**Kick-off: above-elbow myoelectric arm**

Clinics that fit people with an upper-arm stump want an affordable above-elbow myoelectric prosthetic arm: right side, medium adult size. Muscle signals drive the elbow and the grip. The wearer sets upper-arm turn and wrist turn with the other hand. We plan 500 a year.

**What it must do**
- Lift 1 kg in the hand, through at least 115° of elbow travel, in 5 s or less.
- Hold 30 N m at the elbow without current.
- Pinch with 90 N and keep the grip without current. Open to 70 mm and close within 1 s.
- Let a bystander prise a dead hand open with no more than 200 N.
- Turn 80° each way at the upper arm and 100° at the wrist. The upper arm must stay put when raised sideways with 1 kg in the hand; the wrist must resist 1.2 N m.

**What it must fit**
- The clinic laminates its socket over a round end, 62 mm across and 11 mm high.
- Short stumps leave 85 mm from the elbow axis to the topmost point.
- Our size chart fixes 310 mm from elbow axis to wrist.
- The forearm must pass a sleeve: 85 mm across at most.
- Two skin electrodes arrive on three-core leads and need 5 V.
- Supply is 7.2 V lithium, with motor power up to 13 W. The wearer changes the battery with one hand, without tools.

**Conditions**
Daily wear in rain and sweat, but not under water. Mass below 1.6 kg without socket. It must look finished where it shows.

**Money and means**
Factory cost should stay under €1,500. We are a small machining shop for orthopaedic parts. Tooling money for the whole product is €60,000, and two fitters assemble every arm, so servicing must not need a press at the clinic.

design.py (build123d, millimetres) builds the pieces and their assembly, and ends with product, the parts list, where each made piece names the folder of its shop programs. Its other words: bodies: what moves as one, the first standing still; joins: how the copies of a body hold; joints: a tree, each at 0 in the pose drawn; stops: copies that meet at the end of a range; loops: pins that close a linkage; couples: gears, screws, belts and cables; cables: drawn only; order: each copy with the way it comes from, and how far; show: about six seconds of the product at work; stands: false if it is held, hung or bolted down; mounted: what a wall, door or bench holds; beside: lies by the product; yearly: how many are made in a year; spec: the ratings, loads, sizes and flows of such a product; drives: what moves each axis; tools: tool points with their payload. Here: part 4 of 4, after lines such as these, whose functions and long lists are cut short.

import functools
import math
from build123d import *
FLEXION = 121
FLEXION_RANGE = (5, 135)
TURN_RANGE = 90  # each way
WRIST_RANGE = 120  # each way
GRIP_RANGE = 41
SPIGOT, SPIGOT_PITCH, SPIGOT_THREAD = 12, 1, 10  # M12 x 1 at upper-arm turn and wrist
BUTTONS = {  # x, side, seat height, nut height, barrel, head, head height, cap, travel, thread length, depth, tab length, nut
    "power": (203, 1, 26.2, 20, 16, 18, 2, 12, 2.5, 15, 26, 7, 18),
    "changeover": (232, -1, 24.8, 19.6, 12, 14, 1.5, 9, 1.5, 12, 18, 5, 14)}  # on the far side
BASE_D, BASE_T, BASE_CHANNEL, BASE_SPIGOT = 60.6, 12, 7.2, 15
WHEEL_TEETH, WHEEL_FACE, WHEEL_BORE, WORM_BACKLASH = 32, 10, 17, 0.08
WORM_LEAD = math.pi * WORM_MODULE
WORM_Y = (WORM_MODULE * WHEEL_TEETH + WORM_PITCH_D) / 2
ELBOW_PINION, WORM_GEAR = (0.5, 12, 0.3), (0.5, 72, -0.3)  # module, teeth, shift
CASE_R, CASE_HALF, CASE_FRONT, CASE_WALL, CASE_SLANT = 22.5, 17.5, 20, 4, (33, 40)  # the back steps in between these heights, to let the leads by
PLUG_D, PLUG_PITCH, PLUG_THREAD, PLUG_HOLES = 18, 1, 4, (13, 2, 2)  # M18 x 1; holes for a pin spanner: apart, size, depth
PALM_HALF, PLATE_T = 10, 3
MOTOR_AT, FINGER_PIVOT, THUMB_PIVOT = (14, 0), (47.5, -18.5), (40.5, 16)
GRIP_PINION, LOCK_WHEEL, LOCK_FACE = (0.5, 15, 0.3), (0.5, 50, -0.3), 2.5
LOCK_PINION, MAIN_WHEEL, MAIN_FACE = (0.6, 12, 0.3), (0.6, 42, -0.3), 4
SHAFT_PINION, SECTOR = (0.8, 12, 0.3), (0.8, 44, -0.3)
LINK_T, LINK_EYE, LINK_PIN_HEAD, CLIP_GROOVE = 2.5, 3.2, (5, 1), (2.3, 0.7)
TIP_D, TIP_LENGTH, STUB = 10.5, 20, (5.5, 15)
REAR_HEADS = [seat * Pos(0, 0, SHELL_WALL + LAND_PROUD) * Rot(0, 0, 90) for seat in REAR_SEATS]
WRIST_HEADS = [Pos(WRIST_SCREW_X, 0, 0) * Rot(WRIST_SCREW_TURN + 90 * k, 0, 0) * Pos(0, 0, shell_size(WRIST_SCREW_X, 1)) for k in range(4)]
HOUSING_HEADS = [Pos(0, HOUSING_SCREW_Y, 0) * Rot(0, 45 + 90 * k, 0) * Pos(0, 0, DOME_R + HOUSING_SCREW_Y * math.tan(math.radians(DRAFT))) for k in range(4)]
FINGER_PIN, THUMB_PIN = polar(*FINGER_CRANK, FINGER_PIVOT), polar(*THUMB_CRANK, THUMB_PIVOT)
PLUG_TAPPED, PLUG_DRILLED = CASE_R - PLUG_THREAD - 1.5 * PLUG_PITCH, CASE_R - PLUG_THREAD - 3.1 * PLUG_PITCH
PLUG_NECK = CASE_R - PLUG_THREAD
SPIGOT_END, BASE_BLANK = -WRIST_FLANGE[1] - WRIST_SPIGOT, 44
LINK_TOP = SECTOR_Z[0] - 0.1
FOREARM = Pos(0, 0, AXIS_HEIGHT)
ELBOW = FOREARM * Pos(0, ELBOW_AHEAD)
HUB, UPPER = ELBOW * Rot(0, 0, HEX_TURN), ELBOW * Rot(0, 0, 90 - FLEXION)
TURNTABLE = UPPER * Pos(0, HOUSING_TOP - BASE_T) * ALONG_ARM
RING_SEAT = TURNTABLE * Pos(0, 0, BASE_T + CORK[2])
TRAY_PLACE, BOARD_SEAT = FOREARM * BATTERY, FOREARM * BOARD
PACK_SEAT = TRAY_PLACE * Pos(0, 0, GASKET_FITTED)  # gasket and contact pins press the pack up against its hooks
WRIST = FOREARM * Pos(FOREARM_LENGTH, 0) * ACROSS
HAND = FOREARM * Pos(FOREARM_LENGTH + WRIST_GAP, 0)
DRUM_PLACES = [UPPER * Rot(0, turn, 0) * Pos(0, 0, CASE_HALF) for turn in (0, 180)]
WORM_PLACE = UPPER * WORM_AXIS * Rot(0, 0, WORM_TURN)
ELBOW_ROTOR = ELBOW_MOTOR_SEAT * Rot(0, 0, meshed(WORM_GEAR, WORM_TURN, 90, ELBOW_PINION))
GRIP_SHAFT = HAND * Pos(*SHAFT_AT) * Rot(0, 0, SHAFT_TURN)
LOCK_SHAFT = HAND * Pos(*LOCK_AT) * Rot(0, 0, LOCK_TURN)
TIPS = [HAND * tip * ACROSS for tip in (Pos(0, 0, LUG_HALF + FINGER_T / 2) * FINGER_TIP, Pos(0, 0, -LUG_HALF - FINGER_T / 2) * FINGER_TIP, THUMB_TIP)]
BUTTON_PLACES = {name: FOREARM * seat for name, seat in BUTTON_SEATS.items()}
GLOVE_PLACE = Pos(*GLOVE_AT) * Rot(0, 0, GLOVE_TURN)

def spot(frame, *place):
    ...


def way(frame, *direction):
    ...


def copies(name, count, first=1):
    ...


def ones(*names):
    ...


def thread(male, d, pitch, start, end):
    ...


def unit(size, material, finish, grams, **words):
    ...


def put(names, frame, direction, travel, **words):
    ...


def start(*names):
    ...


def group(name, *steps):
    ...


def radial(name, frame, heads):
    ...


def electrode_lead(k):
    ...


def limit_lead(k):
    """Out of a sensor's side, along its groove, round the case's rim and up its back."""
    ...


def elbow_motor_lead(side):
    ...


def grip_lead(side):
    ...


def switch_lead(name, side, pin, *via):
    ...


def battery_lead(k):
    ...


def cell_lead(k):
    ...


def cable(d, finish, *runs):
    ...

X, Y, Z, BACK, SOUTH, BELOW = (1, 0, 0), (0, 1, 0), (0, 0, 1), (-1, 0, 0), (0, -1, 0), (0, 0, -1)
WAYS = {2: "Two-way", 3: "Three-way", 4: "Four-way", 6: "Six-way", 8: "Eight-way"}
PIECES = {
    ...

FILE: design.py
    "Cell": unit("lithium-ion pouch cell 802550, 3.6 V, 1000 mAh, 4 A, with protection board and leads", "aluminium foil", "aluminium", 20),
    "Contact pin": unit("spring-loaded contact pin 2.5 x 7, flanged, solder tail, 4 A", "brass", "gold", 0.2),
    **{f"{word} socket": unit(f"JST B{ways}B-XH-A board socket, {ways} ways, 3 A", "PA6", "white plastic", (ways + 1) / 10) for ways, word in WAYS.items()},
    **{f"{word} plug": unit(f"JST XHP-{ways} keyed plug, {ways} ways, 3 A", "PA6", "white plastic", ways / 10) for ways, word in WAYS.items()},
    "Electrode plug": unit("keyed electrode plug, 3 ways, 1.25 mm pitch", "PA6", "#f2eee0 plastic", 0.3),
}
PIECES["Base plate"]["threads"] = [thread(True, SPIGOT, SPIGOT_PITCH, (0, 0, BASE_T + BASE_SPIGOT), (0, 0, BASE_T + BASE_SPIGOT - SPIGOT_THREAD))]
PIECES["Hand base"]["threads"] = [thread(True, SPIGOT, SPIGOT_PITCH, (0, 0, SPIGOT_END), (0, 0, SPIGOT_END + SPIGOT_THREAD))]
PIECES["Worm plug"]["threads"] = [thread(True, PLUG_D, PLUG_PITCH, (0, 0, PLUG_NECK), (0, 0, CASE_R))]
PIECES["Elbow case"]["threads"] = [thread(False, PLUG_D, PLUG_PITCH, (-CASE_R, WORM_Y, 0), (-PLUG_TAPPED, WORM_Y, 0))]

SOCKET_COPIES, PLUG_COPIES = (ones(*(f"{word} {half}" for word in WAYS.values())) for half in ("socket", "plug"))

BODIES = {
    "socket": ones("Lamination ring"),
    "upper arm": [*ones("Base plate", "Friction disc", "Turn stop", "Thrust washer", "Turn spring", "Friction nut", "Lead bush", "Elbow housing", "Elbow case", "Case cover", "Worm plug", "Elbow motor"),
                  *(copy for name in ("Case screw", "Housing screw", "Case cover screw", "Elbow motor screw", "Drum screw") for copy in copies(name, 4)),
                  *(copy for name in ("Hall sensor", "Lead drum", "Elbow bearing outer", "Worm bearing outer", "Worm bush") for copy in copies(name, 2))],
    "worm": [*ones("Worm", "Worm gear", "Worm clip"), *copies("Worm bearing inner", 2)],
    "elbow rotor": ones("Elbow motor shaft", "Elbow pinion"),
    "forearm": [*ones("Elbow hub", "Wheel key", "Worm wheel", "Magnet", "Elbow shaft", "Near strap", "Far strap", "Near lead guide", "Far lead guide", "Spine", "Rear bulkhead", "Front bulkhead",
                      "Control board", "Forearm shell", "Edging", "Power switch", "Power switch nut", "Power saddle", "Changeover switch", "Changeover switch nut", "Changeover saddle",
                      "Battery tray", "Battery gasket", "Battery case", "Battery lid", "Contact board", "Wrist insert", "Wrist bush"),
                *(copy for name in ("Elbow bearing inner", "Spacer sleeve", "Pivot cover", "Pivot screw", "Cross bar", "Cable tie", "Bulkhead screw", "Standoff", "Shell screw", "Tray screw", "Cell") for copy in copies(name, 2)),
                *copies("Strap screw", 4), *copies("Wrist screw", 4), *copies("Contact pin", 3), *SOCKET_COPIES, *PLUG_COPIES],
    "power button": ones("Power button"),
    "changeover button": ones("Changeover button"),
    "hand": [*ones("Hand base", "Wrist stop", "Disc spring", "Near palm plate", "Far palm plate", "Motor cap", "Grip motor", "Lock ring", "Gear cover",
                   "Bearing plate", "Stop pillar", "Pillar screw", "Finger spacer"), "Thrust washer-2", "Friction nut-2", "Lead bush-2",
             *(copy for name in ("Tip bush", "Gear cover dowel", "Bearing plate screw", "Pivot pin") for copy in copies(name, 2)),
             *(copy for name in ("Shaft bush", "Gear cover screw", "Grip motor screw", "Pivot spacer") for copy in copies(name, 3)), *copies("Palm screw", 4), *copies("Pivot pin screw", 4)],
    "grip rotor": ones("Grip motor shaft", "Grip pinion"),
    "lock shaft": [*ones("Lock shaft", "Lock wheel", "Lock cam"), *copies("Lock roller", 4), *copies("Lock spring", 2)],
    "grip shaft": ones("Pinion shaft", "Slip hub", "Tolerance ring", "Main wheel"),
    "fingers": [*ones("Finger sector", "Finger carrier", "Index finger", "Middle finger", "Finger screw", "Finger dowel", "Pivot bush", "Link pin", "Link clip"), *copies("Tip cap", 2)],
    "thumb": ["Thumb-1", "Pivot bush-2", "Link pin-2", "Link clip-2", "Thumb cap-1"],
    "link": ones("Thumb link"),
}

# Every screw is bought with a locking patch. "glue" is retaining compound on pinions and cross bars, threadlocker on the worm plug, tape on cells and gasket, and cyanoacrylate or epoxy elsewhere.
JOINS = [
    *([a, b, "press"] for a, b in [
        ("Turn stop-1", "Base plate-1"), *((copy, "Elbow hub-1") for copy in ("Worm wheel-1", *copies("Elbow bearing inner", 2))), *zip(copies("Worm bush", 2), ones("Elbow case", "Worm plug")),
        ("Lead bush-1", "Base plate-1"), ("Wrist bush-1", "Wrist insert-1"), ("Wrist stop-1", "Hand base-1"),
        ("Motor cap-1", "Near palm plate-1"), ("Lead bush-2", "Hand base-1"), ("Gear cover dowel-1", "Far palm plate-1"), ("Gear cover dowel-2", "Far palm plate-1"),
        *zip(copies("Shaft bush", 3), ones("Far palm plate", "Far palm plate", "Bearing plate")), *((copy, "Gear cover-1") for copy in ("Lock ring-1", *copies("Tip bush", 2))),
        ("Tolerance ring-1", "Slip hub-1"), ("Tolerance ring-1", "Main wheel-1"),
        ("Pivot bush-1", "Finger sector-1"), ("Pivot bush-1", "Finger carrier-1"), ("Pivot bush-2", "Thumb-1"), ("Finger dowel-1", "Finger carrier-1"),
        *zip(PLUG_COPIES, SOCKET_COPIES), ("Ring finger filler-1", "Glove-1"), ("Little finger filler-1", "Glove-1")]),
    *([a, b, "glue"] for a, b in [
        ("Friction disc-1", "Base plate-1"), *((copy, "Elbow case-1") for copy in ("Worm plug-1", *copies("Hall sensor", 2))),
        ("Magnet-1", "Elbow hub-1"), ("Battery gasket-1", "Forearm shell-1"), ("Battery gasket-1", "Battery tray-1"),
        ("Elbow pinion-1", "Elbow motor shaft-1"), ("Grip pinion-1", "Grip motor shaft-1"), ("Cross bar-1", "Spine-1"), ("Cross bar-2", "Spine-1"),
        *((f"{name} saddle-1", other) for name in ("Power", "Changeover") for other in (f"{name} switch nut-1", "Forearm shell-1")),
        ("Edging-1", "Forearm shell-1"), ("Cell-1", "Battery case-1"), ("Cell-2", "Cell-1"), ("Contact board-1", "Battery case-1"), ("Battery lid-1", "Battery case-1"),
        *((pin, "Battery tray-1") for pin in copies("Contact pin", 3)), *zip(("Tip cap-1", "Tip cap-2", "Thumb cap-1"), ones("Index finger", "Middle finger", "Thumb"))]),
    ["Battery case-1", "Battery tray-1", "snap"],
    *([socket, "Control board-1", "solder"] for socket in SOCKET_COPIES),
    *([tie, "Cross bar-2", "tie"] for tie in copies("Cable tie", 2)),
]


def hinge(name, on, moves, frame, place, axis, **words):
    return {"name": name, "type": "hinge", "on": on, "moves": moves, "at": spot(frame, *place), "axis": way(frame, *axis), **words}


RAISED = {"upper-arm turn": -TURN_RANGE}
JOINTS = [
    hinge("upper-arm turn", "socket", "upper arm", RING_SEAT, (0, 0, 0), Z, range=[-TURN_RANGE, TURN_RANGE], holds_by=ones("Friction disc", "Lamination ring"), lifted=True),
    hinge("elbow", "upper arm", "forearm", ELBOW, (0, 0, 0), Z, range=[flexion - FLEXION for flexion in FLEXION_RANGE], after=RAISED),
    hinge("worm", "upper arm", "worm", WORM_PLACE, (0, 0, 0), Z),
    hinge("elbow rotor", "upper arm", "elbow rotor", ELBOW_ROTOR, (0, 0, 0), Z),
    hinge("wrist", "forearm", "hand", WRIST, (0, 0, 0), Z, range=[-WRIST_RANGE, WRIST_RANGE], holds_by=ones("Wrist bush", "Hand base"), after=RAISED),
    hinge("grip", "hand", "fingers", HAND, (*FINGER_PIVOT, 0), BELOW, range=[0, GRIP_RANGE]),
    hinge("thumb", "hand", "thumb", HAND, (*THUMB_PIVOT, 0), Z),
    hinge("link", "fingers", "link", HAND, (*FINGER_PIN, LINK_TOP - LINK_T / 2), Z),
    hinge("grip shaft", "hand", "grip shaft", GRIP_SHAFT, (0, 0, 0), Z),
    hinge("lock shaft", "hand", "lock shaft", LOCK_SHAFT, (0, 0, 0), Z),
    hinge("grip rotor", "hand", "grip rotor", HAND, (*MOTOR_AT, -PALM_HALF), Z),
    *({"name": name, "type": "slide", "on": "forearm", "moves": f"{name} button", "at": spot(place, 0, 0, BUTTONS[name][6]), "axis": way(place, *BELOW), "range": [0, BUTTONS[name][8]]}
      for name, place in BUTTON_PLACES.items()),
]

# Each lead is laid in as its bush, drum, guide and tie go on, and its crimped ends are then pushed into the plug; the order lists no leads
# Two frictions are set against a torque gauge: 7 N m at the upper arm, and 1.5 to 2 at the wrist. Worm and gears are greased, and the lock is oiled.
ORDER = [
    group("hub", start("Elbow hub-1"), put("Magnet-1", UPPER, BELOW, 10), put(["Elbow bearing outer-2", "Elbow bearing inner-2"], UPPER, BELOW, 10),
          put("Wheel key-1", HUB, Y, 10), put("Worm wheel-1", UPPER, Z, 24), put(ones("Elbow bearing outer", "Elbow bearing inner"), UPPER, Z, 10)),
    group("worm plug", start("Worm plug-1"), put("Worm bush-2", UPPER, X, 10)),
    start("Elbow case-1"),
    put("Worm bush-1", UPPER, X, 10),
    put(ones("Worm bearing outer", "Worm bearing inner"), UPPER, BACK, 40),
    put(copies("Hall sensor", 2), UPPER, BELOW, 10),
    put("@hub", UPPER, Z, 36),
    put("Case cover-1", UPPER, Z, 12),
    put(copies("Case cover screw", 4), UPPER, Z, 12),
    put("Worm-1", UPPER, BACK, 50, lead=WORM_LEAD, at=spot(WORM_PLACE, 0, 0, 0)),
    put(["Worm bearing outer-2", "Worm bearing inner-2"], UPPER, BACK, 16),
    put("@worm plug", UPPER, BACK, 12),
    put(ones("Elbow motor", "Elbow motor shaft"), UPPER, BACK, 50),
    put(copies("Elbow motor screw", 4), UPPER, X, 16),
    put("Worm gear-1", UPPER, X, 10),
    put("Worm clip-1", WORM_PLACE, BACK, 20),
    put("Elbow pinion-1", UPPER, X, 10),
    group("base", start("Base plate-1"), put(ones("Turn stop", "Lead bush"), TURNTABLE, Z, 20)),
    put("@base", TURNTABLE, Z, 15),
    put(copies("Case screw", 4), TURNTABLE, Z, 26),
    put("Friction disc-1", TURNTABLE, Z, 18),
    put("Lamination ring-1", TURNTABLE, Z, 18),
    *(put(copy, TURNTABLE, Z, 15) for copy in ones("Thrust washer", "Turn spring", "Friction nut")),
    *(put(names, place, Z, 10) for k, place in enumerate(DRUM_PLACES) for names in (f"Lead drum-{k + 1}", copies("Drum screw", 2, 2 * k + 1))),
    put("Elbow housing-1", UPPER, SOUTH, 90),
    *radial("Housing screw", UPPER, HOUSING_HEADS),
    put("Spacer sleeve-1", UPPER, Z, 20),
    put("Spacer sleeve-2", UPPER, BELOW, 20),
    group("board", start("Control board-1"), put(SOCKET_COPIES, BOARD_SEAT, Z, 10)),
    group("frame", start("Spine-1"), put(copies("Cross bar", 2), FOREARM, Z, 40), put("@board", BOARD_SEAT, Z, 15), put(copies("Standoff", 2), BOARD_SEAT, Z, 16),
          put("Rear bulkhead-1", FOREARM, Y, 45), put("Bulkhead screw-1", FOREARM, Y, 30), put("Front bulkhead-1", FOREARM, X, 10), put("Bulkhead screw-2", FOREARM, X, 14),
          put("Far strap-1", FOREARM, BELOW, 10), put(copies("Strap screw", 2, 3), FOREARM, BELOW, 12)),
    put("@frame", FOREARM, BELOW, 66),
    put("Near strap-1", FOREARM, Z, 10),
    put(copies("Strap screw", 2), FOREARM, Z, 12),
    put("Near lead guide-1", FOREARM, Z, 12),
    put("Far lead guide-1", FOREARM, BELOW, 12),
    {"put": copies("Cable tie", 2), "in_place": "tied"},
    group("elbow shaft", start("Elbow shaft-1"), *(put(copy, FOREARM, Z, 15) for copy in ones("Pivot cover", "Pivot screw"))),
    put("@elbow shaft", FOREARM, Z, 70),
    *(put(copy, FOREARM, BELOW, 15) for copy in ("Pivot cover-2", "Pivot screw-2")),
    group("power saddle", start("Power saddle-1"), put("Power switch nut-1", FOREARM, BELOW, 8)),
    group("changeover saddle", start("Changeover saddle-1"), put("Changeover switch nut-1", FOREARM, Z, 8)),
    group("shell", start("Forearm shell-1"), put("Edging-1", FOREARM, (-1, 0.5, 0), 60),
          {"put": ["@power saddle"], "path": [[0, 0, -20], [125, 0, 0]]}, put(ones("Power switch", "Power button"), FOREARM, Z, 50),
          {"put": ["@changeover saddle"], "path": [[0, 0, 19], [95, 0, 0]]}, put(ones("Changeover switch", "Changeover button"), FOREARM, BELOW, 40)),
    put("@shell", FOREARM, X, 200),
    *radial("Shell screw", FOREARM, REAR_HEADS),
    group("lock", start("Gear cover-1"), *(put(names, HAND, Z, 22) for names in (copies("Tip bush", 2), "Lock ring-1", "Lock cam-1", copies("Lock roller", 4), copies("Lock spring", 2), "Lock wheel-1", "Lock shaft-1"))),
    group("main wheel", start("Slip hub-1"), *(put(copy, HAND, BELOW, 8) for copy in ones("Tolerance ring", "Main wheel"))),
    group("near plate", start("Bearing plate-1"), put("Shaft bush-3", HAND, BELOW, 8), put("Near palm plate-1", HAND, Z, 8),
          put(copies("Bearing plate screw", 2), HAND, Z, 10), put("Motor cap-1", HAND, Z, 10)),
    group("thumb", start("Thumb-1"), put("Pivot bush-2", HAND, BELOW, 12), put("Link pin-2", HAND, Z, 16), put("Thumb cap-1", TIPS[2], Z, 20)),
    group("digits", start("Finger carrier-1"), put("Finger dowel-1", HAND, Z, 14), put("Finger sector-1", HAND, BELOW, 10), put("Link pin-1", HAND, Z, 20), put("Pivot bush-1", HAND, Z, 15),
          put("Index finger-1", HAND, Z, 10), put("Middle finger-1", HAND, BELOW, 10), put("Finger screw-1", HAND, Z, 24), put(copies("Tip cap", 2), TIPS[0], Z, 20),
          put("@thumb", HAND, BACK, 60), put("Thumb link-1", HAND, BELOW, 12), put(copies("Link clip", 2), HAND, BACK, 8)),
    group("hand base", start("Hand base-1"), put(["Wrist stop-1", "Lead bush-2"], HAND, BACK, 30)),
    group("wrist insert", start("Wrist insert-1"), put("Wrist bush-1", HAND, X, 15)),
    group("hand", start("Far palm plate-1"), put(copies("Shaft bush", 2), HAND, Z, 8), put(copies("Gear cover dowel", 2), HAND, BELOW, 8),
          put(ones("Grip motor", "Grip motor shaft"), HAND, Z, 18), put(copies("Grip motor screw", 3), HAND, BELOW, 18), put("Stop pillar-1", HAND, Z, 36), put("Pillar screw-1", HAND, BELOW, 18),
          put("@hand base", HAND, BACK, 20), put(copies("Palm screw", 2, 3), HAND, BELOW, 22), put(copies("Pivot pin", 2), HAND, Z, 36), put(copies("Pivot pin screw", 2, 3), HAND, BELOW, 18),
          put("Pinion shaft-1", HAND, Z, 48), *(put(copy, HAND, BELOW, 24) for copy in ("@main wheel", "Grip pinion-1", "@lock")), put(copies("Gear cover screw", 3), HAND, BELOW, 24),
          put(copies("Pivot spacer", 2), HAND, Z, 36), put("@digits", HAND, Z, 38), put(["Pivot spacer-3", "Finger spacer-1"], HAND, Z, 22), put("@near plate", HAND, Z, 20),
          put(copies("Palm screw", 2) + copies("Pivot pin screw", 2), HAND, Z, 25), put("@wrist insert", HAND, BACK, 28),
          *(put(copy, HAND, BACK, 15) for copy in ("Thrust washer-2", "Disc spring-1", "Friction nut-2"))),
    put("@hand", HAND, X, 30),
    *radial("Wrist screw", FOREARM, WRIST_HEADS),
    put(PLUG_COPIES, BOARD_SEAT, Z, 8),
    group("tray", start("Battery tray-1"), put(copies("Contact pin", 3), TRAY_PLACE, Z, 28)),
    put("@tray", TRAY_PLACE, Z, 30),
    put(copies("Tray screw", 2), TRAY_PLACE, Z, 28),
    put("Battery gasket-1", TRAY_PLACE, Z, 8),
    group("battery", start("Battery case-1"), *(put(copy, PACK_SEAT, Z, 22) for copy in ("Contact board-1", "Cell-1", "Cell-2", "Battery lid-1"))),
    put("@battery", PACK_SEAT, Z, 25),
    put(copies("Electrode plug", 2), FOREARM, Z, 90),
    group("glove", start("Glove-1"), *(put(copy, GLOVE_PLACE, BACK, 170) for copy in ones("Ring finger filler", "Little finger filler"))),
    put("@glove", FOREARM, SOUTH, 60),
]

# Rail VBAT: two cells in series, 7.2 V, 1 Ah, each with its protection board, through the pack's 4 A fuse, the contact pins and the power switch; 3 A at most, since one joint runs at a time.
#   Elbow motor: bridge Q1 to Q6, by the red and black leads of the far coil. Grip motor: bridge Q7 to Q12, by the leads through the wrist. The power transistors bear 20 A and more.
#   Amplifier and comparator U3 chop their common return by U4 and Q13: at 3 A, and at 2.3 A while the hand closes. The controller reads 1 V an ampere, and stops a joint that has stalled for 0.2 s.
#   An opening hand has the 3 A only for its first 50 ms, to free the lock. After that U1 stops it at 1.5 A, before the motor can drive the tolerance ring round, and then lets it only close.
#   It reads VBAT by R16 and R17: under 6.6 V it hums the grip motor as a warning, and under 6.2 V the hand only opens.
#   The power switch is the stop button: it opens VBAT ahead of both bridges.
# Rail 5 V: regulator U2 on VBAT, 50 mA. Controller U1; the two electrodes, by the white three-core leads; the two Hall sensors at the ends of the elbow's range, by the grey three-core leads.
#   When a Hall sensor trips, U1 brakes the elbow motor by short reverse pulses, and then lets it run only the other way.
#   The changeover button and the pack's thermistor go to inputs of U1.
RED, DARK = "red rubber", "black rubber"
CABLES = [
    *(cable(1.8, "#f2eee0 rubber", electrode_lead(k)) for k in range(2)),
    *(cable(1.2, "grey rubber", limit_lead(k)) for k in range(2)),
    *(cable(1.3, finish, elbow_motor_lead(side)) for finish, side in ((RED, 1), (DARK, -1))),
    *(cable(1.3, finish, grip_lead(side)) for finish, side in ((RED, 1), (DARK, -1))),
    *(cable(1.3, RED, switch_lead("power", side, -1, (185, 2, -10))) for side in (1, -1)),
    *(cable(1, DARK, switch_lead("changeover", side, 1, (204, 10, -9), (186, 6, -12))) for side in (1, -1)),
    *(cable(1.3, finish, battery_lead(k)) for k, finish in enumerate((RED, "yellow rubber", DARK))),
    *(cable(1, finish, cell_lead(k)) for k, finish in enumerate(2 * (DARK, RED))),
]

product = {
    "name": "Above-elbow myoelectric arm",
    "yearly": 500,
    "pieces": PIECES,
    "bodies": BODIES,
    "joins": JOINS,
    "joints": JOINTS,
    "stops": [*({"joint": "upper-arm turn", "at": side * TURN_RANGE, "between": ones("Turn stop", "Lamination ring")} for side in (-1, 1)),
              *({"joint": "wrist", "at": side * WRIST_RANGE, "between": ones("Wrist stop", "Wrist insert")} for side in (-1, 1))],
    "loops": [{"between": ["link", "thumb"], "at": spot(HAND, *THUMB_PIN, LINK_TOP - LINK_T / 2), "axis": list(Z)}],
    "couples": [{"follows": "worm", "drive": "elbow", "ratio": WHEEL_TEETH, "between": ones("Worm", "Worm wheel")},
                {"follows": "elbow rotor", "drive": "worm", "ratio": -WORM_GEAR[1] / ELBOW_PINION[1], "between": ones("Elbow pinion", "Worm gear")},
                {"follows": "grip shaft", "drive": "grip", "ratio": SECTOR[1] / SHAFT_PINION[1], "between": ones("Pinion shaft", "Finger sector")},
                {"follows": "lock shaft", "drive": "grip shaft", "ratio": -MAIN_WHEEL[1] / LOCK_PINION[1], "between": ones("Lock shaft", "Main wheel")},
                {"follows": "grip rotor", "drive": "lock shaft", "ratio": -LOCK_WHEEL[1] / GRIP_PINION[1], "between": ones("Grip pinion", "Lock wheel")}],
    # Elbow: 0.09 N m x 6 x 32 x 0.345; from rest, at a friction of 0.15 and 3 A, 0.15 N m x 6 x 32 x 0.27. The level forearm asks 1.9 N m and 1 kg in the hand 3.9; 37 degrees a second free, 31 loaded.
    #   Worm and key hold 30 N m without current, 7 kg in the hand: 1900 N on teeth and thrust bearing, 240 MPa in the straps. Should a sensor fail, the motor presses the lug on its stop with 50 MPa.
    # Grip: 0.11 N m x 3.33 x 3.5 x 3.67 x 0.86. The tips part by 120 mm a radian: they move at 125 mm/s free, and 90 N asks 10.8 N m and the pivots 0.6, which 2.3 A give for the 0.2 s of a squeeze.
    #   The lock then holds 0.84 N m without current; freeing its rollers takes 0.2 to 1.0 N m at a friction of 0.1 to 0.15, and 3 A give 1.3 and the blow of the claws' free run.
    "drives": [{"joint": "elbow", "by": ones("Elbow motor", "Elbow motor shaft"), "rated": 6, "peak": 7.7, "speed": 31, "brake": True},
               {"joint": "grip", "by": ones("Grip motor", "Grip motor shaft"), "rated": 4, "peak": 15, "speed": 49, "brake": True}],
    "tools": [{"on": "Thumb-1", "at": spot(TIPS[2], 0, 0, TIP_LENGTH / 2), "payload_kg": 1}],
    "cables": CABLES,
    "order": ORDER,
    "show": [{"move": {"upper-arm turn": -75}, "seconds": 0.9}, {"move": {"elbow": -66, "grip": GRIP_RANGE}, "seconds": 2.2}, {"move": {"wrist": 90}, "seconds": 0.5},
             {"move": {"grip": 8}, "seconds": 0.6}, {"move": {"elbow": 0, "wrist": 0}, "seconds": 2.2}, {"move": {"upper-arm turn": 0, "grip": 0}, "seconds": 0.9}],
    "stands": False,
    "mounted": ones("Lamination ring"),
    "beside": ones("Glove", "Ring finger filler", "Little finger filler"),
    "spec": {"grams": 1300, "volts": 7.2, "watts": 13,
             "loads": [{"joint": "elbow", "newton_metres": 30}, {"joint": "grip", "newton_metres": 10.8}, {"on": "Thumb-1", "newtons": 90, "way": list(Y), "at": spot(TIPS[2], 0, 0, TIP_LENGTH / 2)}]},
}
